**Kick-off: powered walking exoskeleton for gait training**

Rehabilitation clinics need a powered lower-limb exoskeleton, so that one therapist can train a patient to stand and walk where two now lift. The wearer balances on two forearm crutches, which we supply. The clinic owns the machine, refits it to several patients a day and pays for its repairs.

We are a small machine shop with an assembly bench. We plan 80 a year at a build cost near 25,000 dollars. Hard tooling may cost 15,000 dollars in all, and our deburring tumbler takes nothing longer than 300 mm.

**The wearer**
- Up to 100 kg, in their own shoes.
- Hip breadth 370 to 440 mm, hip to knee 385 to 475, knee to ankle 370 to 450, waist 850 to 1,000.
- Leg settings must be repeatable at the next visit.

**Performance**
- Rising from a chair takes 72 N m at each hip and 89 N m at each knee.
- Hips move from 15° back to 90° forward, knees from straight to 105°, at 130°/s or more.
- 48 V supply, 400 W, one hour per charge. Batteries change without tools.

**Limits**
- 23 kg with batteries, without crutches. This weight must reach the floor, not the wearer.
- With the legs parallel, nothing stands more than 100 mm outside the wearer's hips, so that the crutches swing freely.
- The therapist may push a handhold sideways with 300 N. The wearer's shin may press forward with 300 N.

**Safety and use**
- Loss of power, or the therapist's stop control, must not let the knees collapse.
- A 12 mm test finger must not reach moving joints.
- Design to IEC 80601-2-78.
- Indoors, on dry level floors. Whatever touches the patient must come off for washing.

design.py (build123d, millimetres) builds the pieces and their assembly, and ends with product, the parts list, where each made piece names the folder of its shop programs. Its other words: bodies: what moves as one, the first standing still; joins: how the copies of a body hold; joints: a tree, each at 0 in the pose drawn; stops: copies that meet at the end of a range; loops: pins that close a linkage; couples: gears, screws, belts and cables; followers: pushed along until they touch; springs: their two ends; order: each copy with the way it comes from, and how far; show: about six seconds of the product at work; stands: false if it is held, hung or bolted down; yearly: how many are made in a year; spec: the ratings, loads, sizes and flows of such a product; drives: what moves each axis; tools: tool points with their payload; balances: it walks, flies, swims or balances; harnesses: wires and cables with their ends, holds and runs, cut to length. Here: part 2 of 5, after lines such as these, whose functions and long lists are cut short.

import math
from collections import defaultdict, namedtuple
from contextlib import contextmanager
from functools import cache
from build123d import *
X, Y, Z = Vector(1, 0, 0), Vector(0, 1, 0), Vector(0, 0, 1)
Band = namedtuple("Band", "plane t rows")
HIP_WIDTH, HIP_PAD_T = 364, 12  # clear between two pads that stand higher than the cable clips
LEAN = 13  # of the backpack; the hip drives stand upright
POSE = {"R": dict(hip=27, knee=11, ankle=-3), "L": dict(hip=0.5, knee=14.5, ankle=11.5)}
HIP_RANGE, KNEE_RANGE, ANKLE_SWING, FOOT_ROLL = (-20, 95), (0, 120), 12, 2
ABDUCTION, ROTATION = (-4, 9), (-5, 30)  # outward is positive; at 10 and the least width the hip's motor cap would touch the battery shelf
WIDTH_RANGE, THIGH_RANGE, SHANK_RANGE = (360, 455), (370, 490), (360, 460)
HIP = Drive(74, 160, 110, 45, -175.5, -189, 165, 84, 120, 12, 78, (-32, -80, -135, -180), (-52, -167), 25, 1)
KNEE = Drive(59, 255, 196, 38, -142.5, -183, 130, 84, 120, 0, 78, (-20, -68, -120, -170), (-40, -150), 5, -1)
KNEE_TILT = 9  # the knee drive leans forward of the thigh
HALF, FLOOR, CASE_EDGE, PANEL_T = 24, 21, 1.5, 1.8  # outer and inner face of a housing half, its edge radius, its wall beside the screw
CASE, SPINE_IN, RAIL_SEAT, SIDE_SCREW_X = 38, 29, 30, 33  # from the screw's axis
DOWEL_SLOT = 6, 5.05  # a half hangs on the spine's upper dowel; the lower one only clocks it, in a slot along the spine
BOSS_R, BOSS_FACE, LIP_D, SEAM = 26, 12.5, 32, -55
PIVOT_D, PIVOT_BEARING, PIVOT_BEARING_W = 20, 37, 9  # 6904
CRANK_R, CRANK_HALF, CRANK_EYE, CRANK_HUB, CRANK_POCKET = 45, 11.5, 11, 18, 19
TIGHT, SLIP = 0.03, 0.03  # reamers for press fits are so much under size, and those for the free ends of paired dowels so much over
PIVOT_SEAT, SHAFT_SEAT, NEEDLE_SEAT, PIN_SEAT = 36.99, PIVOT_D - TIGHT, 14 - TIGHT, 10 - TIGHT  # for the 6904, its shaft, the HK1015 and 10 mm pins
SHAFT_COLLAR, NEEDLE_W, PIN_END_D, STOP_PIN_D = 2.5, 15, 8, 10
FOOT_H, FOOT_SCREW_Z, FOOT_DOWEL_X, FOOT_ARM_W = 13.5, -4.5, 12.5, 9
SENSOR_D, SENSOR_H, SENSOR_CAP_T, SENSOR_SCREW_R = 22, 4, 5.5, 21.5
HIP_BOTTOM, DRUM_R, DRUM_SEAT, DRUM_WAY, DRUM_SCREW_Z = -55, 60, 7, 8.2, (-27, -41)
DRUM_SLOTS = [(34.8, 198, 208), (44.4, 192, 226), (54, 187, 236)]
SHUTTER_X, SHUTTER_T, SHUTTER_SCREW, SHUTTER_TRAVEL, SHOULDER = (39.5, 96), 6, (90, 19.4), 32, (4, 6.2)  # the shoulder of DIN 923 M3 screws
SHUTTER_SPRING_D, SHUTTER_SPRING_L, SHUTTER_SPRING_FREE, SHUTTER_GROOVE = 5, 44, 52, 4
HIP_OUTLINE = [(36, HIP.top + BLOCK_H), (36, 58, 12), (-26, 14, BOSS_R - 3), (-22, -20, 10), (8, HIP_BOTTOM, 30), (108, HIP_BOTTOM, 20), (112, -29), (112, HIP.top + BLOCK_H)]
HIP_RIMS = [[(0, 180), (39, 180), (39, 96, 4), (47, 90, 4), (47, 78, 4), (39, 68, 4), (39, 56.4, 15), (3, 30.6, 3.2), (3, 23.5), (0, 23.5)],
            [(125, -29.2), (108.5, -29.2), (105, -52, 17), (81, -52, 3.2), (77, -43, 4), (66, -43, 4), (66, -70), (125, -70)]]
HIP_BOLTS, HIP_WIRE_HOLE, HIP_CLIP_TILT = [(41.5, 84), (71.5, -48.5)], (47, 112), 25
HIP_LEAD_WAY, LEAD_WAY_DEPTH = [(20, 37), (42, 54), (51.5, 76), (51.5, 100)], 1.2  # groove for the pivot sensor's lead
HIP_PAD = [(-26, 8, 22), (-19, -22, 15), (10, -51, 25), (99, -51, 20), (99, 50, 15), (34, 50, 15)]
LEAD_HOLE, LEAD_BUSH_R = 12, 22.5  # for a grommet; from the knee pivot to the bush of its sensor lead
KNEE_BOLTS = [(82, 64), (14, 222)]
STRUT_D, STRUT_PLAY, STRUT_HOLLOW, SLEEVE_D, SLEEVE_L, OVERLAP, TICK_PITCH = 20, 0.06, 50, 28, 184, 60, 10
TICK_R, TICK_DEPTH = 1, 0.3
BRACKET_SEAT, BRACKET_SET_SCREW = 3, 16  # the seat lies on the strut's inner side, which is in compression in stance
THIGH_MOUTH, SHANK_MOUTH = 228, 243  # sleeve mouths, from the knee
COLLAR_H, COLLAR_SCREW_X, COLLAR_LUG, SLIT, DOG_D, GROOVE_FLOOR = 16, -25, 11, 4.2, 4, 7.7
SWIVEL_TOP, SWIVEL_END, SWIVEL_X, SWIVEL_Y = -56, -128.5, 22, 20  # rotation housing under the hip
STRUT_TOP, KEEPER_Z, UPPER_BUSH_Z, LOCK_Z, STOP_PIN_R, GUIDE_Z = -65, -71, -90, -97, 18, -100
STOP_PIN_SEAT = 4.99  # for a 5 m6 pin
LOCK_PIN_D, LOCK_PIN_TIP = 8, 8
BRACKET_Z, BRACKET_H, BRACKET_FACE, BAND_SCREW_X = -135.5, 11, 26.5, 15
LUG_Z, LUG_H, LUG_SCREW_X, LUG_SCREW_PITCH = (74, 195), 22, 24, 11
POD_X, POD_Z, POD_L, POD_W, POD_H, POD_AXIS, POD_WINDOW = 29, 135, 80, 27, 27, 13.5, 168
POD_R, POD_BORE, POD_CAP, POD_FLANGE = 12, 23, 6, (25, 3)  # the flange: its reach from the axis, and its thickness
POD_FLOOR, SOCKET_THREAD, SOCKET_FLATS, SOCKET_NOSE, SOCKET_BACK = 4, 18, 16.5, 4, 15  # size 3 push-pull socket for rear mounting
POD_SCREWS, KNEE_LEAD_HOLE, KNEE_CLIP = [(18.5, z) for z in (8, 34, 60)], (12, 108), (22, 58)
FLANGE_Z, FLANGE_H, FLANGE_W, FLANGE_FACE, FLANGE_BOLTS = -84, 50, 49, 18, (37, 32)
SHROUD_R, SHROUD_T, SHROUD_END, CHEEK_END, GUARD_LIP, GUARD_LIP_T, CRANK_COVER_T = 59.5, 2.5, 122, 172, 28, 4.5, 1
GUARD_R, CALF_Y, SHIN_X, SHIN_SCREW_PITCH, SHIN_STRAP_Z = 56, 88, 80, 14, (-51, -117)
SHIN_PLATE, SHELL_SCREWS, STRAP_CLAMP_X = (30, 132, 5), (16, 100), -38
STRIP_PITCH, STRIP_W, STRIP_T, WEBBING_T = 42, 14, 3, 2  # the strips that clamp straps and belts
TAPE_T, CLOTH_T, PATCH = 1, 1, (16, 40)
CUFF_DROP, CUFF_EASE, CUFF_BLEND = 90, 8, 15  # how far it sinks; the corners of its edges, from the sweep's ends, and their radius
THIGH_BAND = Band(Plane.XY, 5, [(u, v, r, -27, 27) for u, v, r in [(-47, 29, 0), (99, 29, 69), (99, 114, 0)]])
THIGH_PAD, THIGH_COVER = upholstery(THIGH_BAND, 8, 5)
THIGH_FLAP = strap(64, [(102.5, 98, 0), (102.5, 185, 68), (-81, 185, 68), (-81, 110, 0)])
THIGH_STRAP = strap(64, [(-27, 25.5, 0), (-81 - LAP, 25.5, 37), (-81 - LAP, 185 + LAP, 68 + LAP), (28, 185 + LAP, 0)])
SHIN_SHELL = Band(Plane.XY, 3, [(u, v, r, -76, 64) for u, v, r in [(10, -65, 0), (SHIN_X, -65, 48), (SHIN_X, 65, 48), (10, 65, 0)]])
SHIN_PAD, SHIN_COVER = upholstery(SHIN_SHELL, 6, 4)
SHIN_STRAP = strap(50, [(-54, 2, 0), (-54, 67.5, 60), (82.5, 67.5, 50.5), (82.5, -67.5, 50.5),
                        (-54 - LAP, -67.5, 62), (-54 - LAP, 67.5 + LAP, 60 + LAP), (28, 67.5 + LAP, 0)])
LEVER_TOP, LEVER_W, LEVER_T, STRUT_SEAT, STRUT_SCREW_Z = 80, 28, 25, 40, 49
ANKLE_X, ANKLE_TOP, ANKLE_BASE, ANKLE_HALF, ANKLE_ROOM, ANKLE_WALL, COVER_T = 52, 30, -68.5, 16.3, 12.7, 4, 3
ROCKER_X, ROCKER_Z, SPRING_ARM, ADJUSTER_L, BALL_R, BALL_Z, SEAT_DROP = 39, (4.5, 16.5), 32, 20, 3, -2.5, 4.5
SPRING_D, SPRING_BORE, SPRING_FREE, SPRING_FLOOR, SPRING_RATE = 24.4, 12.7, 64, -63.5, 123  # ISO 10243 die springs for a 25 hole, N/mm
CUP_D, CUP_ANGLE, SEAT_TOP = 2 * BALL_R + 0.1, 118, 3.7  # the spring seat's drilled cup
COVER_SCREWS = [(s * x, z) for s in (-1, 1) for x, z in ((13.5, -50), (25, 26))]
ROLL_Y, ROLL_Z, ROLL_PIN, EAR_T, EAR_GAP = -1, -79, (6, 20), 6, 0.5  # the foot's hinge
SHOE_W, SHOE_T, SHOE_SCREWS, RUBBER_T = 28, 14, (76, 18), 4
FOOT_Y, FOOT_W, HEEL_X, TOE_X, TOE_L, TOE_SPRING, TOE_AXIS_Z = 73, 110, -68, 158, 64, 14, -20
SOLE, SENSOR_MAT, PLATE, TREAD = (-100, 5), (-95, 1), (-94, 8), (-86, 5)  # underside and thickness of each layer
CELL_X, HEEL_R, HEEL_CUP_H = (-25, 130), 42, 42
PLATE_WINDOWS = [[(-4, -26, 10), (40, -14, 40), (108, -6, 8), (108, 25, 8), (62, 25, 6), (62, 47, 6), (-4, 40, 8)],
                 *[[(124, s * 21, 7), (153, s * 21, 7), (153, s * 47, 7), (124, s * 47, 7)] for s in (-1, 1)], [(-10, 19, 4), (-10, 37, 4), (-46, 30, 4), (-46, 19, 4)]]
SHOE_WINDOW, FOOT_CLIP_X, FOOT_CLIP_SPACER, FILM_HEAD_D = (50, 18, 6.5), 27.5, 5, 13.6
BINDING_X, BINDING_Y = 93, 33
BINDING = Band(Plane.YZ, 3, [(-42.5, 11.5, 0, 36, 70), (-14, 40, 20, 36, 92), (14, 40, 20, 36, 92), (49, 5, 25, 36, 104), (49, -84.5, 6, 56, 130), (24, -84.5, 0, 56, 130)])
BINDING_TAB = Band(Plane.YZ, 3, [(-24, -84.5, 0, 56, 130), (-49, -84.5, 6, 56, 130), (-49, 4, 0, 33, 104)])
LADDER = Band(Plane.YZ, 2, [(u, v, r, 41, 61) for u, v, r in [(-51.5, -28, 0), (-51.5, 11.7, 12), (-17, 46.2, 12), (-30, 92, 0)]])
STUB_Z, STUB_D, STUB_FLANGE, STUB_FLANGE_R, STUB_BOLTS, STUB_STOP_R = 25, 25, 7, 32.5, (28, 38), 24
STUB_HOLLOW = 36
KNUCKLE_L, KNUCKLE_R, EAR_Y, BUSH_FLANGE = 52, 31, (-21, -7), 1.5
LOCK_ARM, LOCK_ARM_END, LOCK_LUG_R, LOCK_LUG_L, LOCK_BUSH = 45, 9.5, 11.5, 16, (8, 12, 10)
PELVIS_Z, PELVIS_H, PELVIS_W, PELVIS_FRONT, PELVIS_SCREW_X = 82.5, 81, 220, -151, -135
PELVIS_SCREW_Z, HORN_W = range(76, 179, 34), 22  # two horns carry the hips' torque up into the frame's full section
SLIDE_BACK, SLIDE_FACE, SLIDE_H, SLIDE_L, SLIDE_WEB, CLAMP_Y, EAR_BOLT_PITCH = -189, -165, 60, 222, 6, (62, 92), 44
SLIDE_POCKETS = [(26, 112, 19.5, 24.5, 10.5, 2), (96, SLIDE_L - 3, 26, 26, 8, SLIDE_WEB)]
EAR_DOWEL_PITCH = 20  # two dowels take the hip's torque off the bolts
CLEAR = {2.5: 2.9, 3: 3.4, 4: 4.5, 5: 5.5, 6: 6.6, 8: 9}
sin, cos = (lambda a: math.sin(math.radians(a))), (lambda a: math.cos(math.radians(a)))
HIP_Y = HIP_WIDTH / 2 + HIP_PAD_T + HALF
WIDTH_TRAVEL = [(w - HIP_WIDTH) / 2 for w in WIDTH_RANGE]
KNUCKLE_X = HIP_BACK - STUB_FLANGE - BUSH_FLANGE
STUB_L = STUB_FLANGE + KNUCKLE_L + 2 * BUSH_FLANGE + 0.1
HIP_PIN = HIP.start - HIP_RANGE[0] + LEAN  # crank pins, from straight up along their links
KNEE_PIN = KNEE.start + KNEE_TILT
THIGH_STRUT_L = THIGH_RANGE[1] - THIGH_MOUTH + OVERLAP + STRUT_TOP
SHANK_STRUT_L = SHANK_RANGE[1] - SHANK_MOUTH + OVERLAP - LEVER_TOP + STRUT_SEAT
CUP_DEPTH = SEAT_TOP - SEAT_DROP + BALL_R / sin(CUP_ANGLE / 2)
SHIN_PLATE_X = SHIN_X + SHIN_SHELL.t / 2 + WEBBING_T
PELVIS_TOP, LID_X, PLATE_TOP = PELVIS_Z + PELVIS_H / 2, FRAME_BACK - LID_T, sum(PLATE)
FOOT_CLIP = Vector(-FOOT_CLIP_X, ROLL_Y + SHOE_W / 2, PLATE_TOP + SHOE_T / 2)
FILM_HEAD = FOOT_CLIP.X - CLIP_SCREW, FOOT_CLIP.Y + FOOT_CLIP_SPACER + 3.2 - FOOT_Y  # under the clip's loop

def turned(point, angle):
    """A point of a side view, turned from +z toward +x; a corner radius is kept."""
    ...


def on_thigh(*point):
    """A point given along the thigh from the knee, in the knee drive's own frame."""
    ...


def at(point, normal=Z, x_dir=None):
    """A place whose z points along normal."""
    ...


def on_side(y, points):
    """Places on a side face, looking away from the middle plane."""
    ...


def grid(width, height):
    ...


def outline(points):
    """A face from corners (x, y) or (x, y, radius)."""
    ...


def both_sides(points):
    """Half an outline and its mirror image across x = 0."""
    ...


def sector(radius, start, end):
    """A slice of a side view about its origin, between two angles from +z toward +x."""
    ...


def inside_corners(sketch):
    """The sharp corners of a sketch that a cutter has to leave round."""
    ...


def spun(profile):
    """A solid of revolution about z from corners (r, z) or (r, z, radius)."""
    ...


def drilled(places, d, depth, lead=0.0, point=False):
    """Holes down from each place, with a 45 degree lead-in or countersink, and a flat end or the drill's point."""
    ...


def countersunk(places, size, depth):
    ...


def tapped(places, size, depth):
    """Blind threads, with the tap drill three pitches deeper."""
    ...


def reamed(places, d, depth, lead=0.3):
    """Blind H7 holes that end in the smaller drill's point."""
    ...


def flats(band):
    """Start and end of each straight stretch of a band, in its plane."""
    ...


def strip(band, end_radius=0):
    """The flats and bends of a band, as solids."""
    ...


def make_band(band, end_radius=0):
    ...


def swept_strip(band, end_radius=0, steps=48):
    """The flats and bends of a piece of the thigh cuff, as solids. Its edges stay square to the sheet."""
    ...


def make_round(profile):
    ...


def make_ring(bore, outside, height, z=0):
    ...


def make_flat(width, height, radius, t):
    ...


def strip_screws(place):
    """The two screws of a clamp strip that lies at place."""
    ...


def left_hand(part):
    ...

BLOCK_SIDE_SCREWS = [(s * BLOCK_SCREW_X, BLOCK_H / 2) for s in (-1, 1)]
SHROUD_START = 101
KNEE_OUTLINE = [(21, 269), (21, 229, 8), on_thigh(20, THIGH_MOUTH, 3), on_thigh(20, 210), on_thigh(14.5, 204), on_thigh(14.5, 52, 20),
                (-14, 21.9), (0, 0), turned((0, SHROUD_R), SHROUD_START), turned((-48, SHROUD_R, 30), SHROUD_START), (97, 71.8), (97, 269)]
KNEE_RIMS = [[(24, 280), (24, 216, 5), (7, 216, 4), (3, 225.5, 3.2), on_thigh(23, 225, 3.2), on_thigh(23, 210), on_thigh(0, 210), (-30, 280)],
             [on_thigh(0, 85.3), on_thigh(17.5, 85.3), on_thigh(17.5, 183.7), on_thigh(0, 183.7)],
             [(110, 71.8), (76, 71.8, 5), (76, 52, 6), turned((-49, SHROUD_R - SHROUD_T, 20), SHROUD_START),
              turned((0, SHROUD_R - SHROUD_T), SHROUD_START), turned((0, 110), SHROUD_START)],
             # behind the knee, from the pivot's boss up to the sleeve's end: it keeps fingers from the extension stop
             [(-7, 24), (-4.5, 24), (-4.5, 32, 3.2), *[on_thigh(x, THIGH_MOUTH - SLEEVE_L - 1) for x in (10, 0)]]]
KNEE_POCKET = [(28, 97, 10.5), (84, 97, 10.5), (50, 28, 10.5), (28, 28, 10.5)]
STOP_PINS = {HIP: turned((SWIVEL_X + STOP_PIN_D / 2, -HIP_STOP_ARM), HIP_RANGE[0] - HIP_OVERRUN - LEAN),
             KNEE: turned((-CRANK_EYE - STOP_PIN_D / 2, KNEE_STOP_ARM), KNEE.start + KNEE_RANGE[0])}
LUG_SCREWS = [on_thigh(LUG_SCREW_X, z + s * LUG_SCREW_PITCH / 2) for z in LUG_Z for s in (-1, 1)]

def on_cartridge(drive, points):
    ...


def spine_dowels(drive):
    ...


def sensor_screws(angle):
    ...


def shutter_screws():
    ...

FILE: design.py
def housing_half(drive, side):
    """Wall, rims and bearing boss on the -y (side -1) or +y side of a drive. The outer half carries the angle sensor."""
    shape, rims = (HIP_OUTLINE, HIP_RIMS) if drive is HIP else (KNEE_OUTLINE, KNEE_RIMS)
    wall = Plane.XZ.offset(-side * FLOOR)
    with BuildPart() as half:
        with BuildSketch(wall) as plan:
            add(outline(shape))
            Circle(BOSS_R + 0.5)
            if drive is KNEE:
                end = CHEEK_END if side == drive.outer else SHROUD_END + 5
                add(sector(SHROUD_R, SHROUD_START, end))
                fillet(plan.vertices().sort_by_distance(turned((0, SHROUD_R), end))[0], 4)
            fillet(inside_corners(plan.sketch_local), 8)
        extrude(amount=HALF - FLOOR, dir=Y * side)
        fillet(half.faces().sort_by(Axis.Y)[-(side > 0)].edges(), CASE_EDGE)
        with BuildSketch(wall) as border:
            add([outline(rim) for rim in rims])
            if drive is KNEE:
                add(sector(SHROUD_R + 1, SHROUD_START, SHROUD_END) - sector(SHROUD_R - SHROUD_T, SHROUD_START, SHROUD_END))
            add(plan.sketch_local, mode=Mode.INTERSECT)
        extrude(amount=FLOOR, dir=Y * -side)
        with BuildSketch(wall):
            add(outline([(drive.screw + x, drive.top + z, 10.5) for x, z in ((-17, -4), (27, -4), (27, drive.foot + 1), (-17, drive.foot + 1))]))
            if drive is KNEE:
                add(outline(KNEE_POCKET))
                SlotArc(Edge.make_circle(41.5, start_angle=90 - end + 22, end_angle=10), 23)
        extrude(amount=HALF - FLOOR - PANEL_T, dir=Y * side, mode=Mode.SUBTRACT)
        with BuildSketch(wall) as boss:
            Circle(BOSS_R)
            add(border.sketch_local.faces().sort_by_distance((0, 0))[0])
            fillet(boss.vertices().filter_by(lambda v: abs(Vector(v).length - BOSS_R) < 0.01 and v.Y > 1), 3.2)  # where the rim meets it
        extrude(amount=FLOOR - BOSS_FACE, dir=Y * -side)
        drilled([at((0, side * BOSS_FACE, 0), Y * -side)], PIVOT_SEAT, PIVOT_BEARING_W, 0.5)
        drilled(on_side(side * HALF, [(0, 0)]), LIP_D, 3)
        with BuildSketch(Plane.XZ.offset(-side * HALF)):
            with Locations((drive.screw, drive.top + SEAM - drive.skirt)):
                SlotOverall(2 * CASE - 6, 1.6)  # seam below the motor
        extrude(amount=0.4, dir=Y * -side, mode=Mode.SUBTRACT)
        drilled(on_side(side * HALF, on_cartridge(drive, [(SIDE_SCREW_X, z) for z in drive.side_screws])), CLEAR[4], 3)
        upper, lower = spine_dowels(drive)
        drilled(on_side(side * HALF, [upper, *on_cartridge(drive, [(FOOT_DOWEL_X, drive.foot - FOOT_H / 2)])]), 5, 3)
        with BuildSketch(wall):
            with Locations(lower):
                SlotOverall(*DOWEL_SLOT, rotation=90)
        extrude(amount=HALF - FLOOR, dir=Y * side, mode=Mode.SUBTRACT)
        countersunk(on_side(side * HALF, on_cartridge(drive, BLOCK_SIDE_SCREWS)), 4, 3)
        if drive is KNEE:
            drilled(on_side(side * HALF, LUG_SCREWS), CLEAR[5], 3)
        else:
            drilled([shutter_screws()[side > 0]], 3, 4)
        drilled(on_side(side * HALF, [STOP_PINS[drive]]), PIN_END_D, 3)
        if side == drive.outer:
            drilled(on_side(side * HALF, sensor_screws(drive.sensor_lead)), 2.5, HALF - BOSS_FACE)
            with BuildSketch(wall):  # way in for the sensor's lead, past the bearing
                with Locations(turned((0, LEAD_BUSH_R + 5), drive.sensor_lead)):
                    SlotCenterToCenter(10, 6.4, rotation=90 - drive.sensor_lead)
            extrude(amount=FLOOR - BOSS_FACE, dir=Y * -side, mode=Mode.SUBTRACT)
            drilled(on_side(side * HALF, [turned((0, LEAD_BUSH_R), drive.sensor_lead)]), 6.1, 3)
    return half.part


@cache
def make_hip_outer_half_r():
    with BuildPart() as half:
        add(housing_half(HIP, 1))
        drilled(on_side(HALF, HIP_BOLTS), CLEAR[4], HALF)
        with BuildSketch(Plane.XZ.offset(-FLOOR)):
            for start, end in zip(HIP_LEAD_WAY, HIP_LEAD_WAY[1:]):
                SlotCenterPoint((Vector(start) + Vector(end)) / 2, end, 6.4)
        extrude(amount=-LEAD_WAY_DEPTH, mode=Mode.SUBTRACT)
    return half.part


@cache
def make_hip_inner_half_r():
    with BuildPart() as half:
        add(housing_half(HIP, -1))
        drilled(on_side(-HALF, HIP_BOLTS), 4, HALF)
        drilled(on_side(-HALF, [HIP_WIRE_HOLE]), LEAD_HOLE, 3)
    return half.part


@cache
def make_knee_outer_half_r():
    with BuildPart() as half:
        add(housing_half(KNEE, -1))
        drilled(on_side(-HALF, KNEE_BOLTS), CLEAR[4], HALF)
        drilled(on_side(-HALF, [on_thigh(POD_X + x, POD_Z + z) for x, z in POD_SCREWS]), 3, 3)
        with BuildSketch(Plane.XZ.offset(FLOOR)):  # way in for the leads from the socket
            with Locations(on_thigh(POD_X, POD_WINDOW)):
                SlotOverall(28, 15, rotation=90 + KNEE_TILT)
        extrude(amount=HALF - FLOOR, mode=Mode.SUBTRACT)
    return half.part


@cache
def make_knee_inner_half_r():
    with BuildPart() as half:
        add(housing_half(KNEE, 1))
        drilled(on_side(HALF, KNEE_BOLTS), 4, HALF)
        with BuildSketch(Plane.XZ.offset(-FLOOR)):  # boss for the cable clip's screw
            with Locations(KNEE_CLIP):
                Circle(4.5)
        extrude(amount=3)
        drilled(on_side(HALF, [KNEE_CLIP]), 4, 6)
        drilled(on_side(HALF, [KNEE_LEAD_HOLE]), LEAD_HOLE, 3)
    return half.part


def make_hip_outer_half_l():
    return left_hand(make_hip_outer_half_r())


def make_hip_inner_half_l():
    return left_hand(make_hip_inner_half_r())


def make_knee_outer_half_l():
    return left_hand(make_knee_outer_half_r())


def make_knee_inner_half_l():
    return left_hand(make_knee_inner_half_r())


def make_hip_shutter():
    """Slides under the housing at z = 0, and is pushed back when the thigh goes behind the trunk.
    Each spring lies on the ledges of a slot, between its front end and a screw's shoulder; the housing's wall keeps it in."""
    (x, y), reach = SHUTTER_SCREW, SHOULDER[0] / 2 + SHUTTER_SPRING_L - 0.85
    with BuildPart() as shutter:
        add(Pos(sum(SHUTTER_X) / 2, 0, -SHUTTER_T) * make_flat(SHUTTER_X[1] - SHUTTER_X[0], 2 * HALF, 2, SHUTTER_T))
        for width, depth in ((SHOULDER[0] + 0.2, SHUTTER_T), (SHUTTER_SPRING_D + 0.3, SHUTTER_GROOVE)):
            with BuildSketch():
                with Locations((x - reach / 2, -y), (x - reach / 2, y)):
                    SlotCenterToCenter(reach, width)
            extrude(amount=-depth, mode=Mode.SUBTRACT)
    return shutter.part


def hip_pad_layer(t):
    with BuildPart() as layer:
        with BuildSketch():
            add(outline(HIP_PAD))
            Circle(LIP_D / 2 + 2, mode=Mode.SUBTRACT)  # relieves the trochanter
        extrude(amount=t / 2, both=True)
    return layer.part


def make_hip_pad():
    return hip_pad_layer(HIP_PAD_T - TAPE_T - CLOTH_T)


def make_hip_cover():
    return hip_pad_layer(CLOTH_T)


def make_joint_shaft():
    """Pressed into the crank up to its collar, and into both bearings; one end holds the sensor's magnet."""
    r, end, collar = PIVOT_D / 2 + 0.006, BOSS_FACE + PIVOT_BEARING_W, BOSS_FACE - SHAFT_COLLAR
    return make_round([(7.5, -end), (r - 0.5, -end), (r, 1 - end), (r, collar), (12, collar), (12, BOSS_FACE), (r, BOSS_FACE), (r, end - 1), (r - 0.5, end),
                       (3.05, end), (3.05, end - 2.5), (0, end - 2.5), (0, 17.5), (7.5, 13)])


def make_pivot_plug():
    r = LIP_D / 2 - 0.04
    return make_round([(0, 1.5), (r + 0.5, 1.5), (r + 1.5, 0.5), (r + 1.5, 0), (r, 0), (r, -1.9), (r - 0.3, -2.2), (0, -2.2)])


def make_sensor_cap():
    """Lies on a housing's face at y = 0; the lead leaves along z."""
    with BuildPart() as cap:
        with BuildSketch(Plane.XZ):
            Circle(BOSS_R - 1)
        extrude(amount=SENSOR_CAP_T)
        fillet(cap.edges().group_by(Axis.Y)[0], 1)
        with BuildSketch(Plane.XZ):
            Circle(SENSOR_D / 2 + 0.1)
            Rectangle(6, BOSS_R, align=(Align.CENTER, Align.MIN))
        extrude(amount=SENSOR_H - 0.5, mode=Mode.SUBTRACT)
        drilled(on_side(-SENSOR_CAP_T, sensor_screws(0)), CLEAR[2.5], SENSOR_CAP_T)
    return cap.part


POD_SECTION = both_sides([(POD_W / 2, 0), (POD_W / 2, -POD_H, POD_R)])


@cache
def make_socket_pod_r():
    """The barrel on the knee housing into which the leg cable plugs from below. Its flange runs its whole length."""
    length, (reach, t) = POD_L - POD_CAP, POD_FLANGE
    with BuildPart() as pod:
        with BuildSketch():
            add(outline(POD_SECTION))
            Rectangle(reach, t, align=(Align.MIN, Align.MAX))
        extrude(amount=length)
        drilled([at((0, -POD_AXIS, length), Z, -Y)], POD_BORE, length - POD_FLOOR)
        with BuildSketch(Plane.XZ):  # open toward the housing, for the leads and two screw heads
            add(outline(both_sides([(10.5, 2 * POD_FLOOR, 4.2), (10.5, length - 3, 4.2)])))
        extrude(amount=9, mode=Mode.SUBTRACT)
        extrude(Pos(0, -POD_AXIS) * grip_hole((SOCKET_THREAD + 0.2, SOCKET_FLATS + 0.2)), amount=POD_FLOOR, mode=Mode.SUBTRACT)  # its flats key the socket
        drilled(on_side(-t, POD_SCREWS), CLEAR[3], t)
    return pod.part


def make_socket_pod_l():
    return left_hand(make_socket_pod_r())


def make_pod_cap():
    """Closes the pod's bore, on which it lies at z = 0."""
    with BuildPart() as cap:
        with BuildSketch():
            add(outline(POD_SECTION))
        extrude(amount=POD_CAP)
        fillet([e for e in cap.edges().group_by(Axis.Z)[-1] if e.center().Y < -1], 5)
        add(Pos(0, -POD_AXIS) * make_ring(POD_BORE - 4, POD_BORE - 0.3, 3, -3))
    return cap.part


# ======== Thigh and shank
def crank_bores(pin):
    """The inner ring's shoulder, the seat of the shaft and its collar, and the shouldered one of the HK1015 needle bearing."""
    add(at((0, 0, 0), Y) * Solid.make_cylinder(12.5, BOSS_FACE))
    drilled(on_side(-CRANK_HALF, [(0, 0)]), 26, CRANK_HALF - BOSS_FACE + SHAFT_COLLAR)
    drilled(on_side(SHAFT_COLLAR - BOSS_FACE, [(0, 0)]), SHAFT_SEAT, 2 * BOSS_FACE, 0.5)
    drilled(on_side(CRANK_HALF, [pin]), NEEDLE_SEAT, CRANK_HALF + NEEDLE_W / 2, 0.5)
    drilled(on_side(CRANK_HALF, [pin]), 11, 2 * CRANK_HALF)


def drum_screws(x):
    return [at((x, 0, z), -X) for z in DRUM_SCREW_Z]


@cache
def make_hip_crank_r():
    """Crank, and below it the housing in which the thigh strut turns."""
    pin = turned((0, CRANK_R), -HIP_PIN)
    with BuildPart() as crank:
        with BuildSketch(Plane.XZ) as side:
            add(outline([turned(p, -HIP_PIN) for p in both_sides([(CRANK_EYE, 0), (CRANK_EYE, CRANK_R + CRANK_EYE, CRANK_EYE)])]))
            add(outline(both_sides([(CRANK_HUB, CRANK_HUB, CRANK_HUB), (CRANK_HUB, SWIVEL_TOP, 3.2), (CRANK_HUB + 3.2, SWIVEL_TOP), (CRANK_HUB + 3.2, SWIVEL_TOP - 5)])))
            fillet(inside_corners(side.sketch_local), 12)
        extrude(amount=CRANK_HALF, both=True)
        with BuildSketch(Plane.XY.offset(SWIVEL_END)):
            RectangleRounded(2 * SWIVEL_X, 2 * SWIVEL_Y, 12)
        extrude(amount=SWIVEL_TOP - SWIVEL_END)
        with BuildSketch(Plane.XZ.offset(-CRANK_HALF)):  # pocket toward the wearer
            with Locations((0, -33)):
                RectangleRounded(26, 32, 6.5)
        extrude(amount=CRANK_POCKET, mode=Mode.SUBTRACT)
        crank_bores(pin)
        reamed([at((0, 0, SWIVEL_END), -Z)], 23, STRUT_TOP - SWIVEL_END, 0.5)  # H7 for two 20 x 23 bushes
        reamed([at((-STOP_PIN_R, 0, SWIVEL_END), -Z)], STOP_PIN_SEAT, 10)
        drilled([at((x, y, SWIVEL_END), -Z) for x, y in grid(28, 24)], 8.5, 60, point=True)  # to lighten it
        drilled(on_side(-SWIVEL_Y, [(0, LOCK_Z)]), LOCK_PIN_D, 2 * SWIVEL_Y, 0.5)
        drilled([at((-SWIVEL_X, 0, KEEPER_Z), -X)], 6, SWIVEL_X)
        drilled([at((SWIVEL_X, 0, GUIDE_Z), X)], 4, SWIVEL_X)
        drilled(drum_screws(-CRANK_HUB), 4, CRANK_HUB)
    return crank.part


def make_hip_crank_l():
    return left_hand(make_hip_crank_r())


def make_hip_drum():
    """Fills the angle between the crank's arm and its stem, from wall to wall. Its slots are too narrow for a finger."""
    with BuildPart() as drum:
        with BuildSketch(Plane.XZ):
            add(outline([(-CRANK_HUB, -CRANK_HUB), (-CRANK_HUB, SWIVEL_TOP + 4), (-SWIVEL_X - 0.3, SWIVEL_TOP), (-SWIVEL_X - 0.3, -99),
                         *[turned((-CRANK_EYE - 0.5, r), -HIP_PIN) for r in (99, BOSS_R)]]))
            Circle(DRUM_R, mode=Mode.INTERSECT)
            Circle(BOSS_R + 3, mode=Mode.SUBTRACT)
            for r, start, end in DRUM_SLOTS:
                SlotArc(Edge.make_circle(r, start_angle=start, end_angle=end), 7.5, mode=Mode.SUBTRACT)
        extrude(amount=FLOOR - 1, both=True)
        with Locations(drum_screws(-CRANK_HUB - DRUM_SEAT)):
            Box(DRUM_WAY, DRUM_WAY, DRUM_R, align=(Align.CENTER, Align.CENTER, Align.MIN), mode=Mode.SUBTRACT)
        fillet(drum.edges().filter_by(Axis.Y).group_by(SortBy.LENGTH)[0].filter_by_position(Axis.X, -DRUM_R, -CRANK_HUB - DRUM_SEAT - 1), 0.5)
        drilled(drum_screws(-DRUM_R), CLEAR[4], DRUM_R)
    return drum.part


@cache
def make_knee_crank_r():
    """Crank, round finger guard, and the tail that carries the shank."""
    pin = turned((0, CRANK_R), KNEE_PIN)
    with BuildPart() as crank:
        with BuildSketch(Plane.XZ) as side:
            Circle(GUARD_R)
            add(outline([(0, 0), *[turned((-CRANK_EYE, r), KNEE_PIN) for r in (0, 99)], (99, -99), (0, -99)]), mode=Mode.INTERSECT)
            add(outline(both_sides([(CRANK_HUB, CRANK_HUB, CRANK_HUB), (CRANK_HUB, -25, 40), (FLANGE_W / 2, -45, 20), (FLANGE_W / 2, FLANGE_Z - FLANGE_H / 2, 6)])))
            fillet(inside_corners(side.sketch_local), 8)
            add(sector(GUARD_R, KNEE_PIN - GUARD_LIP, KNEE_PIN) - sector(GUARD_R - GUARD_LIP_T, KNEE_PIN - GUARD_LIP, KNEE_PIN))
            fillet(inside_corners(side.sketch_local), 4.2)
        extrude(amount=CRANK_HALF, both=True)
        with BuildSketch(Plane.XZ.offset(-CRANK_HALF)):  # pockets toward the wearer
            SlotArc(Edge.make_circle(36, start_angle=-30, end_angle=6), 32)
            add(outline(both_sides([(12, -17, 6.5), (12, FLANGE_Z - FLANGE_H / 2 + 3, 6.5)])))
        extrude(amount=CRANK_POCKET, mode=Mode.SUBTRACT)
        crank_bores(pin)
        drilled(on_side(-CRANK_HALF, [(x, FLANGE_Z + z) for x, z in grid(*FLANGE_BOLTS)]), CLEAR[6], 2 * CRANK_HALF)
        drilled(on_side(-CRANK_HALF, [(s * FLANGE_BOLTS[0] / 2, FLANGE_Z) for s in (-1, 1)]), 5 + SLIP, 2 * CRANK_HALF)
    return crank.part


def make_knee_crank_l():
    return left_hand(make_knee_crank_r())


def make_crank_cover():
    """Keeps fingers out of the knee crank's pockets"""
    with BuildPart() as cover:
        with BuildSketch():
            add(outline([(-CRANK_HUB, 0), *[turned((CRANK_EYE, r), KNEE_PIN) for r in (0, 99)], (99, -99), (-CRANK_HUB, -99)]))
            Circle(GUARD_R - 0.5, mode=Mode.INTERSECT)
            Circle(BOSS_R + 1, mode=Mode.SUBTRACT)
        extrude(amount=CRANK_COVER_T / 2, both=True)
    return cover.part


def ticks(travel):
    return [OVERLAP + z for z in range(0, travel + 1, TICK_PITCH)]


def strut(length, travel, head):
    """A telescope's inner bar from its free end at z = 0. The scale, and the groove that keys it and ends its travel,
    lie on its two sides, where the drives don't bend it; it is hollow only within the sleeve."""
    r = (STRUT_D - STRUT_PLAY) / 2
    with BuildPart() as bar:
        with BuildSketch(Plane.XZ):
            add(outline([(0, STRUT_HOLLOW + 3.6), (6, STRUT_HOLLOW), (6, 0), (r - 1, 0), (r, 1), *[(r if u is None else u, length + z) for u, z in head],
                         (r, length - 0.6), (r - 0.6, length), (0, length)]))
        revolve(axis=Axis.Z)
        with Locations(*[(0, TICK_DEPTH - TICK_R - r, z) for z in ticks(travel)]):
            Cylinder(TICK_R, STRUT_D, rotation=(0, 90, 0), mode=Mode.SUBTRACT)
        with BuildSketch(Plane.XZ.offset(-GROOVE_FLOOR)):
            with Locations((0, OVERLAP - COLLAR_H / 2 + travel / 2)):
                SlotCenterToCenter(travel, DOG_D + 0.1, rotation=90)
        extrude(amount=-3, mode=Mode.SUBTRACT)
    return bar.part


def make_thigh_strut():
    keeper, hip = KEEPER_Z - STRUT_TOP, THIGH_STRUT_L - STRUT_TOP
    with BuildPart() as bar:
        add(strut(THIGH_STRUT_L, THIGH_RANGE[1] - THIGH_RANGE[0],
                  [(None, keeper - 2.1), (GROOVE_FLOOR, keeper - 2.1), (GROOVE_FLOOR, keeper + 2.1), (None, keeper + 2.1)]))
        drilled(on_side(-STRUT_D / 2, [(0, hip + LOCK_Z)]), LOCK_PIN_D + 0.1, STRUT_D)
        drilled(on_side(STRUT_D / 2, [(0, hip + BRACKET_Z)]), 6.1, BRACKET_SEAT)
    return bar.part


def make_shank_strut():
    with BuildPart() as bar:
        add(strut(SHANK_STRUT_L, SHANK_RANGE[1] - SHANK_RANGE[0], []))
        drilled(on_side(STRUT_D / 2, [(0, SHANK_STRUT_L + LEVER_TOP - STRUT_SEAT - STRUT_SCREW_Z)]), 5, STRUT_D)
    return bar.part


def make_sleeve():
    """A telescope's outer tube, from its slit mouth at z = 0 downward."""
    r, bore = SLEEVE_D / 2, STRUT_D / 2
    with BuildPart() as sleeve:
        with BuildSketch(Plane.XZ):
            add(outline([(bore + 0.5, 0), (r - 0.5, 0), (r, -0.5), (r, 0.5 - SLEEVE_L), (r - 0.5, -SLEEVE_L),
                         (bore + 2, -SLEEVE_L), (bore + 2, -OVERLAP - 11.2), (bore, -OVERLAP - 10), (bore, -0.5)]))
        revolve(axis=Axis.Z)
        with BuildSketch(Plane.YZ):
            SlotOverall(2 * COLLAR_H + 12, SLIT, rotation=90)
        extrude(amount=-r, mode=Mode.SUBTRACT)
        drilled(on_side(r, [(0, -COLLAR_H / 2)]), 6.2, SLEEVE_D)
        drilled([at((-r, 0, z - THIGH_MOUTH), -X) for z in LUG_Z], 2.6, r - bore + 0.5)  # dog screws set its depth and angle while it is bonded
    return sleeve.part


def make_clamp_collar():
    with BuildPart() as collar:
        with BuildSketch() as plan:
            Circle(19)
            add(outline([(0, -COLLAR_LUG), (0, COLLAR_LUG), (COLLAR_SCREW_X - 8, COLLAR_LUG, 2), (COLLAR_SCREW_X - 8, -COLLAR_LUG, 2)]))
            add(outline(both_sides([(14, 10), (6, 21, 3)])))
            fillet(inside_corners(plan.sketch_local), 4.2)
            Circle(SLEEVE_D / 2 + 0.03, mode=Mode.SUBTRACT)
            Rectangle(40, SLIT, align=(Align.MAX, Align.CENTER), mode=Mode.SUBTRACT)
        extrude(amount=COLLAR_H / 2, both=True)
        drilled(on_side(-COLLAR_LUG, [(COLLAR_SCREW_X, 0)]), CLEAR[6], COLLAR_LUG)
        drilled(on_side(COLLAR_LUG, [(COLLAR_SCREW_X, 0)]) + on_side(21, [(0, 0)]), 6, COLLAR_LUG)
    return collar.part

def make_sleeve_lug():
    """Holds the thigh sleeve between the knee housing's halves."""
    with BuildPart() as lug:
        with BuildSketch():
            add(outline([(33, -FLOOR, 2), (33, FLOOR, 2), (14, FLOOR, 10), (-18, 16.5, 17), (-18, -16.5, 17), (14, -FLOOR, 10)]))
            with Locations((25, 0)):
                SlotOverall(13, 9, rotation=90, mode=Mode.SUBTRACT)
        extrude(amount=LUG_H / 2, both=True)
        drilled([at((0, 0, LUG_H / 2))], SLEEVE_D + 0.1, LUG_H, 0.5)
        drilled([at((-18, 0, 0), -X)], 4, 6)
        for y in (-FLOOR, FLOOR):
            tapped(on_side(y, [(LUG_SCREW_X, s * LUG_SCREW_PITCH / 2) for s in (-1, 1)]), 5, 8.5)
    return lug.part


def make_thigh_bracket():
    """Bonded to the strut, and located by a set screw's tip in a shallow seat: it bears the hip, carries the thigh band, and its slot ends the rotation."""
    with BuildPart() as bracket:
        with BuildSketch():
            add(outline([(-25, -SWIVEL_Y, 13), (22, -SWIVEL_Y, 13), (22, BRACKET_FACE, 2), (-25, BRACKET_FACE, 2)]))
            SlotArc(Edge.make_circle(STOP_PIN_R, start_angle=180 + ROTATION[0], end_angle=180 + ROTATION[1]), 5.1, mode=Mode.SUBTRACT)
        extrude(amount=BRACKET_H / 2, both=True)
        drilled([at((0, 0, BRACKET_H / 2))], STRUT_D, BRACKET_H, 0.3)
        drilled(on_side(-SWIVEL_Y, [(0, 0)]) + on_side(BRACKET_FACE, [(0, 0)]), 6, SWIVEL_Y)  # the outer one lets the adhesive in, the inner takes the set screw
        tapped(on_side(BRACKET_FACE, [(s * BAND_SCREW_X, 0) for s in (-1, 1)]), 5, 10.5)
    return bracket.part


STRAP_CLAMP = at((STRAP_CLAMP_X, BRACKET_FACE - WEBBING_T, 0), -Y, Z)
CUFF_LAP = Pos(0, 0, -CUFF_DROP)  # the level of the band's tip, the flap and the tapes
BAND_TIP = sum(flats(THIGH_BAND)[-1], Vector()) / 2
FLAP_CLAMP = at(BAND_TIP + X * (THIGH_BAND.t / 2 + WEBBING_T), X, Z)


def make_thigh_band_r():
    with BuildPart() as band:
        add(swept_strip(THIGH_BAND, 8))
        drilled(on_side(BRACKET_FACE + THIGH_BAND.t, [(s * BAND_SCREW_X, 0) for s in (-1, 1)]), CLEAR[5], THIGH_BAND.t)
        drilled(strip_screws(STRAP_CLAMP) + strip_screws(CUFF_LAP * FLAP_CLAMP), 4, STRIP_T + WEBBING_T + THIGH_BAND.t)
    return band.part


def make_thigh_band_l():
    return left_hand(make_thigh_band_r())


def make_thigh_pad_r():
    with BuildPart() as pad:
        add(swept_strip(THIGH_PAD, 10))
        drilled(on_side(BRACKET_FACE + THIGH_BAND.t + TAPE_T + THIGH_PAD.t, [(s * BAND_SCREW_X, 0) for s in (-1, 1)]), 11, THIGH_PAD.t)
    return pad.part


def make_thigh_pad_l():
    return left_hand(make_thigh_pad_r())


def make_thigh_cover_r():
    with BuildPart() as cover:
        add(swept_strip(THIGH_COVER, 10))
    return cover.part


def make_thigh_cover_l():
    return left_hand(make_thigh_cover_r())


def clamped_strap(solids, clamp):
    with BuildPart() as part:
        add(solids)
        drilled(strip_screws(clamp), CLEAR[4], STRIP_T + WEBBING_T)
    return part.part


def make_thigh_strap_r():
    """Bolted to the band's rear end; it comes down round the back of the thigh and hooks onto the flap."""
    return clamped_strap(swept_strip(THIGH_STRAP), STRAP_CLAMP)


def make_thigh_strap_l():
    return left_hand(make_thigh_strap_r())


def make_thigh_flap():
    """Bolted to the band's front end; it carries the loop tape."""
    return clamped_strap(strip(THIGH_FLAP), FLAP_CLAMP)


def shin_screws(x, y=0):
    return [at((x, y + s * SHIN_SCREW_PITCH / 2, 0), X) for s in (-1, 1)]


SHELL_SEATS = [at((SHIN_X - SHIN_SHELL.t / 2, y, z), -X) for y, z in grid(*SHELL_SCREWS)]
SHIN_PATCHES = [at((SHIN_X - SHIN_SHELL.t / 2, 0, 0), -X), *[at((21, s * (SHIN_SHELL.rows[-1][1] - SHIN_SHELL.t / 2), z), Y * -s) for s in (-1, 1) for z in (-38, 26)]]
SHIN_ARM_X, SHIN_ARM_T = SHIN_PLATE_X + SHIN_PLATE[2], 10
SHANK_DOG = at((-SLEEVE_D / 2 - 4, 0, THIGH_MOUTH - LUG_Z[0] - SHANK_MOUTH - FLANGE_Z), -X)


def make_shin_bracket():
    """Joins the shank sleeve to the knee crank; its arm curves round to the front of the shin."""
    w, seat, front = FLANGE_W / 2, SHIN_ARM_X, SHIN_ARM_X + SHIN_ARM_T
    with BuildPart() as bracket:
        with BuildSketch():
            add(outline(both_sides([(w, -FLANGE_FACE), (w, 2, 6), (10, 18, 14)])))
        extrude(amount=FLANGE_H / 2, both=True)
        with BuildSketch():
            add(outline([(18, -FLANGE_FACE), (w, -FLANGE_FACE), (front, -4, 62), (front, CALF_Y + 15, 3), (seat, CALF_Y + 15), (seat, 8, 52), (26, 2, 6.5), (18, 8)]))
        extrude(amount=7, both=True)
        drilled([at((0, 0, FLANGE_H / 2))], SLEEVE_D + 0.1, FLANGE_H, 0.5)
        tapped(on_side(-FLANGE_FACE, grid(*FLANGE_BOLTS)), 6, 13.5)
        reamed(on_side(-FLANGE_FACE, [(s * FLANGE_BOLTS[0] / 2, 0) for s in (-1, 1)]), 5, 10)
        drilled([at((-w, 0, s * SHANK_DOG.position.Z), -X) for s in (-1, 1)], 4, w)  # one takes the dog screw, the other lets the adhesive in
        drilled(shin_screws(front, CALF_Y), CLEAR[5], SHIN_ARM_T)
    return bracket.part


def make_shin_plate():
    """Backs the shell over its height, and clamps both straps to it. Drawn flat: x across the shin, y up it."""
    width, height, t = SHIN_PLATE
    with BuildPart() as plate:
        add(Pos(0, sum(SHIN_SHELL.rows[0][3:]) / 2) * make_flat(width, height, 8, t))
        drilled([at((x, y, t)) for x, y in grid(*SHELL_SCREWS)], 4, t)
        drilled([at((s * SHIN_SCREW_PITCH / 2, 0, t)) for s in (-1, 1)], 5, t)
    return plate.part


def make_shin_shell():
    with BuildPart() as shell:
        add(strip(SHIN_SHELL, 18))
        countersunk(SHELL_SEATS, 4, SHIN_SHELL.t)
    return shell.part


def make_shin_pad():
    return make_band(SHIN_PAD, 20)


def make_shin_cover():
    return make_band(SHIN_COVER, 20)


def make_shin_strap():
    """Punched to serve as the upper or the lower one."""
    with BuildPart() as part:
        add(strip(SHIN_STRAP))
        drilled([Pos(0, 0, FLANGE_Z - z) * seat for z in SHIN_STRAP_Z for seat in SHELL_SEATS], CLEAR[4], SHIN_SHELL.t + WEBBING_T)
    return part.part


# ======== Ankle and foot
ANKLE_OUTLINE = both_sides([(ANKLE_X, ANKLE_BASE), (ANKLE_X, ANKLE_TOP, 20)])
SHOE_X = ANKLE_X - EAR_T - 0.2
SHOE_SEATS = [at((x, y + ROLL_Y - FOOT_Y, PLATE[0]), -Z) for x, y in grid(*SHOE_SCREWS)]
BINDING_CLAMPS = [Pos(BINDING_X, s * BINDING_Y, PLATE_TOP + BINDING.t) for s in (-1, 1)]
BINDING_SCREWS = [screw for clamp in BINDING_CLAMPS for screw in strip_screws(clamp)]


def on_roll_axis(x):
    return [at((s * x, ROLL_Y, ROLL_Z), X * s) for s in (-1, 1)]


def make_ankle_lever():
    """The shank's end: a socket for the whole strut, and a rocker whose two screws stand on the springs."""
    w, (low, high) = LEVER_W / 2, ROCKER_Z
    with BuildPart() as lever:
        with BuildSketch(Plane.XZ):
            add(outline(both_sides([(w - 1, LEVER_TOP), (w, 45), (w, high, 4.2), (ROCKER_X, high, 2), (ROCKER_X, low, 2), (w, low, 4.2), (11, -11, 10)])))
        extrude(amount=LEVER_T / 2, both=True)
        faces = lever.faces().sort_by(Axis.Y)
        chamfer(faces[0].edges() + faces[-1].edges(), 1)
        drilled(on_side(-LEVER_T / 2, [(0, 0)]), 12, LEVER_T, 0.3)  # H7 for a 10 x 12 bush
        reamed([at((0, 0, LEVER_TOP))], STRUT_D, STRUT_SEAT - 0.2, 0.5)  # the strut's end stands on the drill's cone
        drilled(on_side(-LEVER_T / 2, [(0, STRUT_SCREW_Z)]), 5.1, LEVER_T / 2)
        drilled([at((s * SPRING_ARM, 0, high)) for s in (-1, 1)], 8, high - low)
    return lever.part


def make_ankle_housing():
    """The rocker's arms stop flat under its roof. Its end walls run down as the ears of the foot's hinge, and their edges stop on the footplate."""
    flank, inner, ear = LEVER_W / 2 + 0.4, ANKLE_X - ANKLE_WALL, ANKLE_X - EAR_T
    with BuildPart() as housing:
        with BuildSketch(Plane.XZ.offset(-ANKLE_ROOM)):
            add(outline(both_sides([(ear, ANKLE_BASE, 4.1), (ear, PLATE_TOP + EAR_GAP), (ANKLE_X, PLATE_TOP + EAR_GAP), (ANKLE_X, ANKLE_TOP, 20)])))
        extrude(amount=ANKLE_ROOM + ANKLE_HALF)
        fillet(housing.faces().sort_by(Axis.Y)[0].edges(), CASE_EDGE)
        with BuildSketch(Plane.XZ):
            add(outline(both_sides([turned((flank, 45), ANKLE_SWING), turned((23, ROCKER_Z[1]), -ANKLE_SWING),
                                    turned((ROCKER_X + 3, ROCKER_Z[1], 3.2), -ANKLE_SWING), (inner, 15, 10),
                                    (inner, -43, 3.2), (44.5, -47, 2), (44.5, -53, 2), (inner, -57, 3.2), (inner, SPRING_FLOOR, 3.2),  # noses locate the springs
                                    (15, SPRING_FLOOR, 3.2), (15, -57, 3.2), (18.5, -53, 4), (18.5, -45, 4), (8.5, -45, 4), (8.5, -53, 4), (11, -57, 3.2), (11, SPRING_FLOOR, 3.2)])))
        extrude(amount=ANKLE_ROOM, both=True, mode=Mode.SUBTRACT)
        drilled(on_side(-ANKLE_HALF, [(0, 0)]), PIN_SEAT, 5)
        tapped(on_side(ANKLE_ROOM, COVER_SCREWS), 4, 10.5)
        drilled([at((s * SPRING_ARM, 0, ANKLE_TOP)) for s in (-1, 1)], 5.5, 10)  # for the adjusters' key
        drilled(on_roll_axis(ANKLE_X), ROLL_PIN[0] + 2, EAR_T, 0.3)  # H7 for 6 x 8 bushes
    return housing.part


def make_ankle_cover():
    with BuildPart() as cover:
        with BuildSketch():
            add(outline(ANKLE_OUTLINE))
        extrude(amount=COVER_T)
        drilled([at((0, 0, COVER_T))], 10, COVER_T)
        countersunk([at((x, y, COVER_T)) for x, y in COVER_SCREWS], 4, COVER_T)
    return cover.part


def make_spring_seat():
    """Lies on the spring at z = 0. It is hardened, and the adjuster's ball rocks in its greased cone"""
    r, point = CUP_D / 2, SEAT_TOP - CUP_DEPTH
    return make_round([(0, point), (r, point + r * cos(CUP_ANGLE / 2) / sin(CUP_ANGLE / 2)), (r, SEAT_TOP), (5, SEAT_TOP),
                       (12, 2), (12, 0), (6.3, 0), (6, -0.4), (6, -2.5), (5.5, -3), (0, -3)])  # the spigot's root is eased for the quench


def spring_top(side, end):
    x, z = turned((end * SPRING_ARM, BALL_Z), POSE[side]["ankle"])
    return Vector(x, 0, z - SEAT_DROP)


def make_ankle_spring(side, end):
    return make_ring(SPRING_BORE, SPRING_D, spring_top(side, end).Z - SPRING_FLOOR)


def make_ankle_block():
    """Squeezed between shoe and housing, it centres the foot's hinge."""
    return make_flat(2 * SHOE_X - 8, SHOE_W - 2, 3, RUBBER_T)


def make_ankle_shoe():
    with BuildPart() as shoe:
        with BuildSketch(Plane.XY.offset(PLATE_TOP)):
            with Locations((0, ROLL_Y)):
                RectangleRounded(2 * SHOE_X, SHOE_W, 2)
                RectangleRounded(*SHOE_WINDOW, mode=Mode.SUBTRACT)
        extrude(amount=SHOE_T)
        drilled([at((x, y + ROLL_Y, PLATE_TOP + SHOE_T)) for x, y in grid(*SHOE_SCREWS)], 5, SHOE_T)
        reamed(on_roll_axis(SHOE_X), ROLL_PIN[0] - TIGHT, ROLL_PIN[1] - ANKLE_X + SHOE_X)
        tapped(on_side(FOOT_CLIP.Y, [(s * FOOT_CLIP_X, FOOT_CLIP.Z) for s in (-1, 1)]), 4, 6)  # the rear one takes the sensor lead's clip
    return shoe.part


def foot_band(layer):
    """One layer of the footplate in side view, with its toe turned up."""
    z, w = layer[0] + layer[1] / 2, FOOT_W / 2
    radius = TOE_AXIS_Z - z
    reach = radius * math.tan(math.radians(TOE_SPRING / 2))
    tip = (TOE_X + reach + (reach + TOE_L) * cos(TOE_SPRING), z + (reach + TOE_L) * sin(TOE_SPRING))
    return Band(Plane.XZ, layer[1], [(HEEL_X, z, 0, -w, w), (TOE_X + reach, z, radius, -w, w), (*tip, 0, -w, w)])


def foot_layer(layer, tab=True):
    """About the foot's middle line; the tab reaches out under the ankle."""
    w, edge = FOOT_W / 2, -FOOT_Y - ANKLE_HALF
    outer = [(-ANKLE_X, -HEEL_R + 9, 6), (-ANKLE_X, edge, 5), (ANKLE_X, edge, 5), (ANKLE_X + 20, -w, 15)] if tab else [(ANKLE_X, -w, 60)]
    heel = (HEEL_X, -HEEL_R + 22, 30) if tab else (HEEL_X, -HEEL_R + 3, HEEL_R)
    with BuildPart() as part:
        with BuildSketch(Plane.XY.offset(layer[0])):
            add(outline([(TOE_X, -w), (TOE_X, w), (ANKLE_X, w, 60), (HEEL_X, HEEL_R - 3, HEEL_R), heel, *outer]))
        extrude(amount=layer[1])
        add(strip(foot_band(layer), w - 3)[1:])
    return part.part


def heel_screws(z):
    return [at((HEEL_X + HEEL_R - (HEEL_R - 5) * cos(a), (HEEL_R - 5) * sin(a), z), -Z) for a in (-25, 25)]


def under_plate(layer):
    """A layer under the footplate, punched so that a key reaches the screws of ankle and heel cup. It keeps them captive"""
    with BuildPart() as part:
        add(foot_layer(layer))
        drilled([Pos(screw.position) for screw in SHOE_SEATS + heel_screws(PLATE[0])], 7, PLATE[0] - SOLE[0])
    return part.part


def film_shape(margin):
    """Toe and heel cell of the force sensor, the strip between them, and its tail to the potted head."""
    with BuildSketch() as film:
        with Locations(*[(x, 0) for x in CELL_X]):
            Circle(18 + margin)
        with Locations((sum(CELL_X) / 2, 0)):
            Rectangle(CELL_X[1] - CELL_X[0], 10 + 2 * margin)
        tail = Vector(FILM_HEAD)
        SlotCenterPoint((tail + Vector(CELL_X[0], 0)) / 2, tail, 11 + 2 * margin)
    return film.sketch


@cache
def make_footplate_r():
    with BuildPart() as plate:
        add(foot_layer(PLATE))
        with BuildSketch(Plane.XY.offset(PLATE[0])):
            add([outline(window) for window in PLATE_WINDOWS])
            with Locations((0, ROLL_Y - FOOT_Y)):
                RectangleRounded(*SHOE_WINDOW)
        extrude(amount=PLATE[1], mode=Mode.SUBTRACT)
        start, end = (Vector(p.X, 0, p.Y) for p in flats(foot_band(PLATE))[1])
        with BuildSketch(Plane(start, end - start, (end - start).cross(Y))):
            add(outline([(2, -48, 6), (TOE_L - 6, -48, 46), (TOE_L - 6, 48, 46), (2, 48, 6)]))
        extrude(amount=PLATE[1], both=True, mode=Mode.SUBTRACT)
        countersunk(SHOE_SEATS, 5, PLATE[1])
        countersunk(heel_screws(PLATE[0]), 4, PLATE[1])
        drilled(BINDING_SCREWS, 4, STRIP_T + BINDING.t + PLATE[1])
        drilled([at((*FILM_HEAD, PLATE_TOP))], FILM_HEAD_D + 0.4, PLATE[1])
    return plate.part


@cache
def make_sensor_mat_r():
    with BuildPart() as mat:
        add(under_plate(SENSOR_MAT))
        extrude(Plane.XY.offset(SENSOR_MAT[0]) * film_shape(1), amount=SENSOR_MAT[1], mode=Mode.SUBTRACT)
    return mat.part


@cache
def make_sole_r():
    return under_plate(SOLE)


def make_footplate_l():
    return left_hand(make_footplate_r())


def make_sensor_mat_l():
    return left_hand(make_sensor_mat_r())


def make_sole_l():
    return left_hand(make_sole_r())


def make_tread():
    with BuildPart() as tread:
        add(foot_layer(TREAD, tab=False))
        with BuildSketch(Plane.XY.offset(TREAD[0])):  # room for the binding's ends and the heel cup
            with Locations((BINDING_X, -FOOT_W / 2), (BINDING_X, FOOT_W / 2)):
                RectangleRounded(78, 66, 2)
            with Locations((HEEL_X, 0)):
                Rectangle(40, FOOT_W)
        extrude(amount=TREAD[1], mode=Mode.SUBTRACT)
    return tread.part


def make_heel_cup():
    with BuildPart() as cup:
        with BuildSketch(Plane.XY.offset(PLATE_TOP)):
            with Locations((HEEL_X + HEEL_R, 0)):
                SlotArc(Edge.make_circle(HEEL_R - 5, start_angle=142, end_angle=218), 9)
        extrude(amount=HEEL_CUP_H)
        fillet(cup.edges().group_by(Axis.Z)[-1], 3)
        tapped(heel_screws(PLATE_TOP), 4, 16.5)
    return cup.part


LADDER_X, INSTEP = sum(LADDER.rows[0][3:]) / 2, sum(flats(BINDING)[0], Vector()) / 2
RATCHET_SEAT = at((LADDER_X, INSTEP.X, INSTEP.Y), (0, -1, 1), (0, 1, 1)) * Pos(0, 0, BINDING.t / 2)


@cache
def make_binding_r():
    """The long flap: it comes over the instep, carries the ratchet, and folds back for the shoe."""
    with BuildPart() as binding:
        add(strip(BINDING, 4))
        drilled([RATCHET_SEAT, *BINDING_SCREWS], CLEAR[4], STRIP_T + BINDING.t)
    return binding.part


@cache
def make_binding_tab_r():
    """The short flap, with the ladder strap."""
    with BuildPart() as tab:
        add(strip(BINDING_TAB, 4))
        drilled(BINDING_SCREWS, CLEAR[4], STRIP_T + BINDING_TAB.t)
    return tab.part


def make_binding_l():
    return left_hand(make_binding_r())


def make_binding_tab_l():
    return left_hand(make_binding_tab_r())


def make_binding_strip():
    """Clamps a flap, strap or belt to the metal behind it"""
    with BuildPart() as clamp:
        add(make_flat(STRIP_PITCH + 18, STRIP_W, 5, STRIP_T))
        countersunk(strip_screws(Location()), 4, STRIP_T)
    return clamp.part


# ======== Pelvis
def stub_blank():
    """As turned, with a round flange."""
    r, rim = STUB_D / 2 - 0.02, LOCK_ARM + LOCK_ARM_END + 0.2
    return make_round([(8, 0), (rim, 0), (rim, STUB_FLANGE), (r, STUB_FLANGE), (r, STUB_L - 1), (r - 0.6, STUB_L), (0, STUB_L), (0, STUB_HOLLOW + 4.8), (8, STUB_HOLLOW)])


def make_abduction_stub():
    """Bolted to the hip spine at z = 0; it turns in the knuckle's two 25 mm bushes. Its arm carries the lock's bush."""
    with BuildPart() as stub:
        add(stub_blank())
        with BuildSketch() as plan:
            Circle(STUB_FLANGE_R)
            SlotCenterPoint((0, LOCK_ARM / 2), (0, LOCK_ARM), 2 * LOCK_ARM_END)
            fillet(inside_corners(plan.sketch_local), 10)
        extrude(amount=STUB_L, mode=Mode.INTERSECT)
        countersunk([at((x, y, STUB_FLANGE)) for y, x in grid(*STUB_BOLTS)], 6, STUB_FLANGE)
        drilled([at((0, STUB_STOP_R, STUB_FLANGE))], 8 - TIGHT, STUB_FLANGE)
        drilled([at((0, LOCK_ARM, STUB_FLANGE))], LOCK_BUSH[1] - TIGHT, STUB_FLANGE, 0.3)
        tapped([at((0, 0, STUB_L))], 6, 12)
    return stub.part


def make_stub_cap():
    with BuildPart() as cap:
        add(spun([(0, 0), (27, 0), (27, 4), (25, 6), (0, 6)]))
        countersunk([at((0, 0, 6))], 6, 6)
    return cap.part


PLUNGER_SEAT = at((KNUCKLE_X - LOCK_LUG_L, LOCK_ARM, STUB_Z), -X)
EAR_BOLTS, EAR_DOWELS = ([turned(((SLIDE_BACK + SLIDE_FACE) / 2, PELVIS_Z + s * pitch / 2), LEAN) for s in (-1, 1)] for pitch in (EAR_BOLT_PITCH, EAR_DOWEL_PITCH))


@cache
def make_hip_knuckle_r():
    """The abduction barrel behind the hip drive, with an ear on the end of the width slide. Origin on the hip's axis."""
    back, low, high = KNUCKLE_X - KNUCKLE_L, PELVIS_TOP - PELVIS_H, PELVIS_TOP
    ear = [turned(p, LEAN) for p in [(-158, low, 8), (-158, high, 6), (-192, high, 6), (-192, low, 8)]]
    with BuildPart() as knuckle:
        with BuildSketch(Plane.YZ.offset(KNUCKLE_X)) as end:
            with Locations((0, STUB_Z)):
                Circle(KNUCKLE_R)
            add(outline([(EAR_Y[0], STUB_Z), (EAR_Y[1], STUB_Z), (EAR_Y[1], 170), (EAR_Y[0], 170)]))
            fillet(inside_corners(end.sketch_local), 10)
        extrude(amount=-KNUCKLE_L - 10)
        with BuildSketch(Plane.XZ):
            add(outline([(KNUCKLE_X, -KNUCKLE_R), (KNUCKLE_X, 68, 4), *ear, (back, 68, 10), (back, -KNUCKLE_R)]))
        extrude(amount=2 * KNUCKLE_R, both=True, mode=Mode.INTERSECT)
        with BuildSketch(Plane.YZ.offset(KNUCKLE_X)) as lug:
            with Locations((0, STUB_Z)):
                Circle(KNUCKLE_R)
                SlotCenterPoint((LOCK_ARM / 2, 0), (LOCK_ARM, 0), 2 * LOCK_LUG_R)
            fillet(inside_corners(lug.sketch_local), 10)
            with Locations((LOCK_ARM, STUB_Z)):
                Rectangle(2 * KNUCKLE_R, 2 * KNUCKLE_R, mode=Mode.INTERSECT)
        extrude(amount=-LOCK_LUG_L)
        drilled([at((KNUCKLE_X, 0, STUB_Z), X), at((back, 0, STUB_Z), -X)], 28, KNUCKLE_L / 2 + 1, 0.5)  # H7 for two 25 x 28 bushes
        with BuildSketch(Plane.YZ.offset(KNUCKLE_X)):
            with Locations((0, STUB_Z)):
                SlotArc(Edge.make_circle(STUB_STOP_R, start_angle=-ABDUCTION[1], end_angle=-ABDUCTION[0]), 8.1)
        extrude(amount=-12, mode=Mode.SUBTRACT)
        with BuildSketch(Plane.YZ.offset(KNUCKLE_X)):  # pockets behind the stub's flange
            with Locations((0, STUB_Z)):
                for start, end in ((140, 210), (250, 312), (42, 56)):
                    SlotArc(Edge.make_circle(22.5, start_angle=start, end_angle=end), 12.2)
        extrude(amount=4 - KNUCKLE_L, mode=Mode.SUBTRACT)
        drilled([at((back, 21.5 * cos(a), STUB_Z + 21.5 * sin(a)), -X) for a in (-17, 11)], 8.5, 34, point=True)  # behind the stub's cap
        drilled([PLUNGER_SEAT], 16, LOCK_LUG_L)  # M16 x 1.5 for the lock pin
        drilled(on_side(EAR_Y[0], EAR_BOLTS), CLEAR[8], EAR_Y[1] - EAR_Y[0])
        drilled(on_side(EAR_Y[0], EAR_BOLTS), 14, 5)
        drilled(on_side(EAR_Y[0], EAR_DOWELS), 8 + SLIP, EAR_Y[1] - EAR_Y[0])
    return knuckle.part


def make_hip_knuckle_l():
    return left_hand(make_hip_knuckle_r())


def make_width_slide():
    """From its outer end at y = 0 inward. The clamp screws' slot ends its travel."""
    end = HIP_Y - EAR_Y[1]
    first, last = end - CLAMP_Y[1] + WIDTH_TRAVEL[0], end - CLAMP_Y[0] + WIDTH_TRAVEL[1]
    with BuildPart() as slide:
        with BuildSketch(Plane.YZ.offset(SLIDE_FACE)):
            Rectangle(SLIDE_L, SLIDE_H - 0.15, align=(Align.MIN, Align.CENTER))
            with Locations(((first + last) / 2, 0)):
                SlotOverall(last - first + 8.1, 8.4, mode=Mode.SUBTRACT)
        extrude(amount=SLIDE_BACK - SLIDE_FACE)
        for start, stop, near, far, radius, web in SLIDE_POCKETS:
            with BuildSketch(Plane.YZ.offset(SLIDE_BACK)):
                add(outline([(start, -near, radius), (stop, -far, radius), (stop, far, radius), (start, near, radius)]))
            extrude(amount=SLIDE_FACE - SLIDE_BACK - web, mode=Mode.SUBTRACT)
        tapped([at(((SLIDE_BACK + SLIDE_FACE) / 2, 0, s * EAR_BOLT_PITCH / 2), -Y) for s in (-1, 1)], 8, 18)
        reamed([at(((SLIDE_BACK + SLIDE_FACE) / 2, 0, s * EAR_DOWEL_PITCH / 2), -Y) for s in (-1, 1)], 8 - TIGHT, 12)
        # The scale of hip breadth is read at the pelvis block's edge. It lies on both narrow sides, as the left slide is turned over
        marks = [end - PELVIS_W / 2 + (width - HIP_WIDTH) / 2 for width in range(*WIDTH_RANGE, TICK_PITCH)]
        with Locations(*[((SLIDE_BACK + SLIDE_FACE) / 2, y, s * ((SLIDE_H - 0.15) / 2 + TICK_R - TICK_DEPTH)) for y in marks for s in (-1, 1)]):
            Cylinder(TICK_R, SLIDE_H, rotation=(0, 90, 0), mode=Mode.SUBTRACT)
    return slide.part


def pelvis_screws(y):
    return on_side(y, [(PELVIS_SCREW_X, z) for z in PELVIS_SCREW_Z])
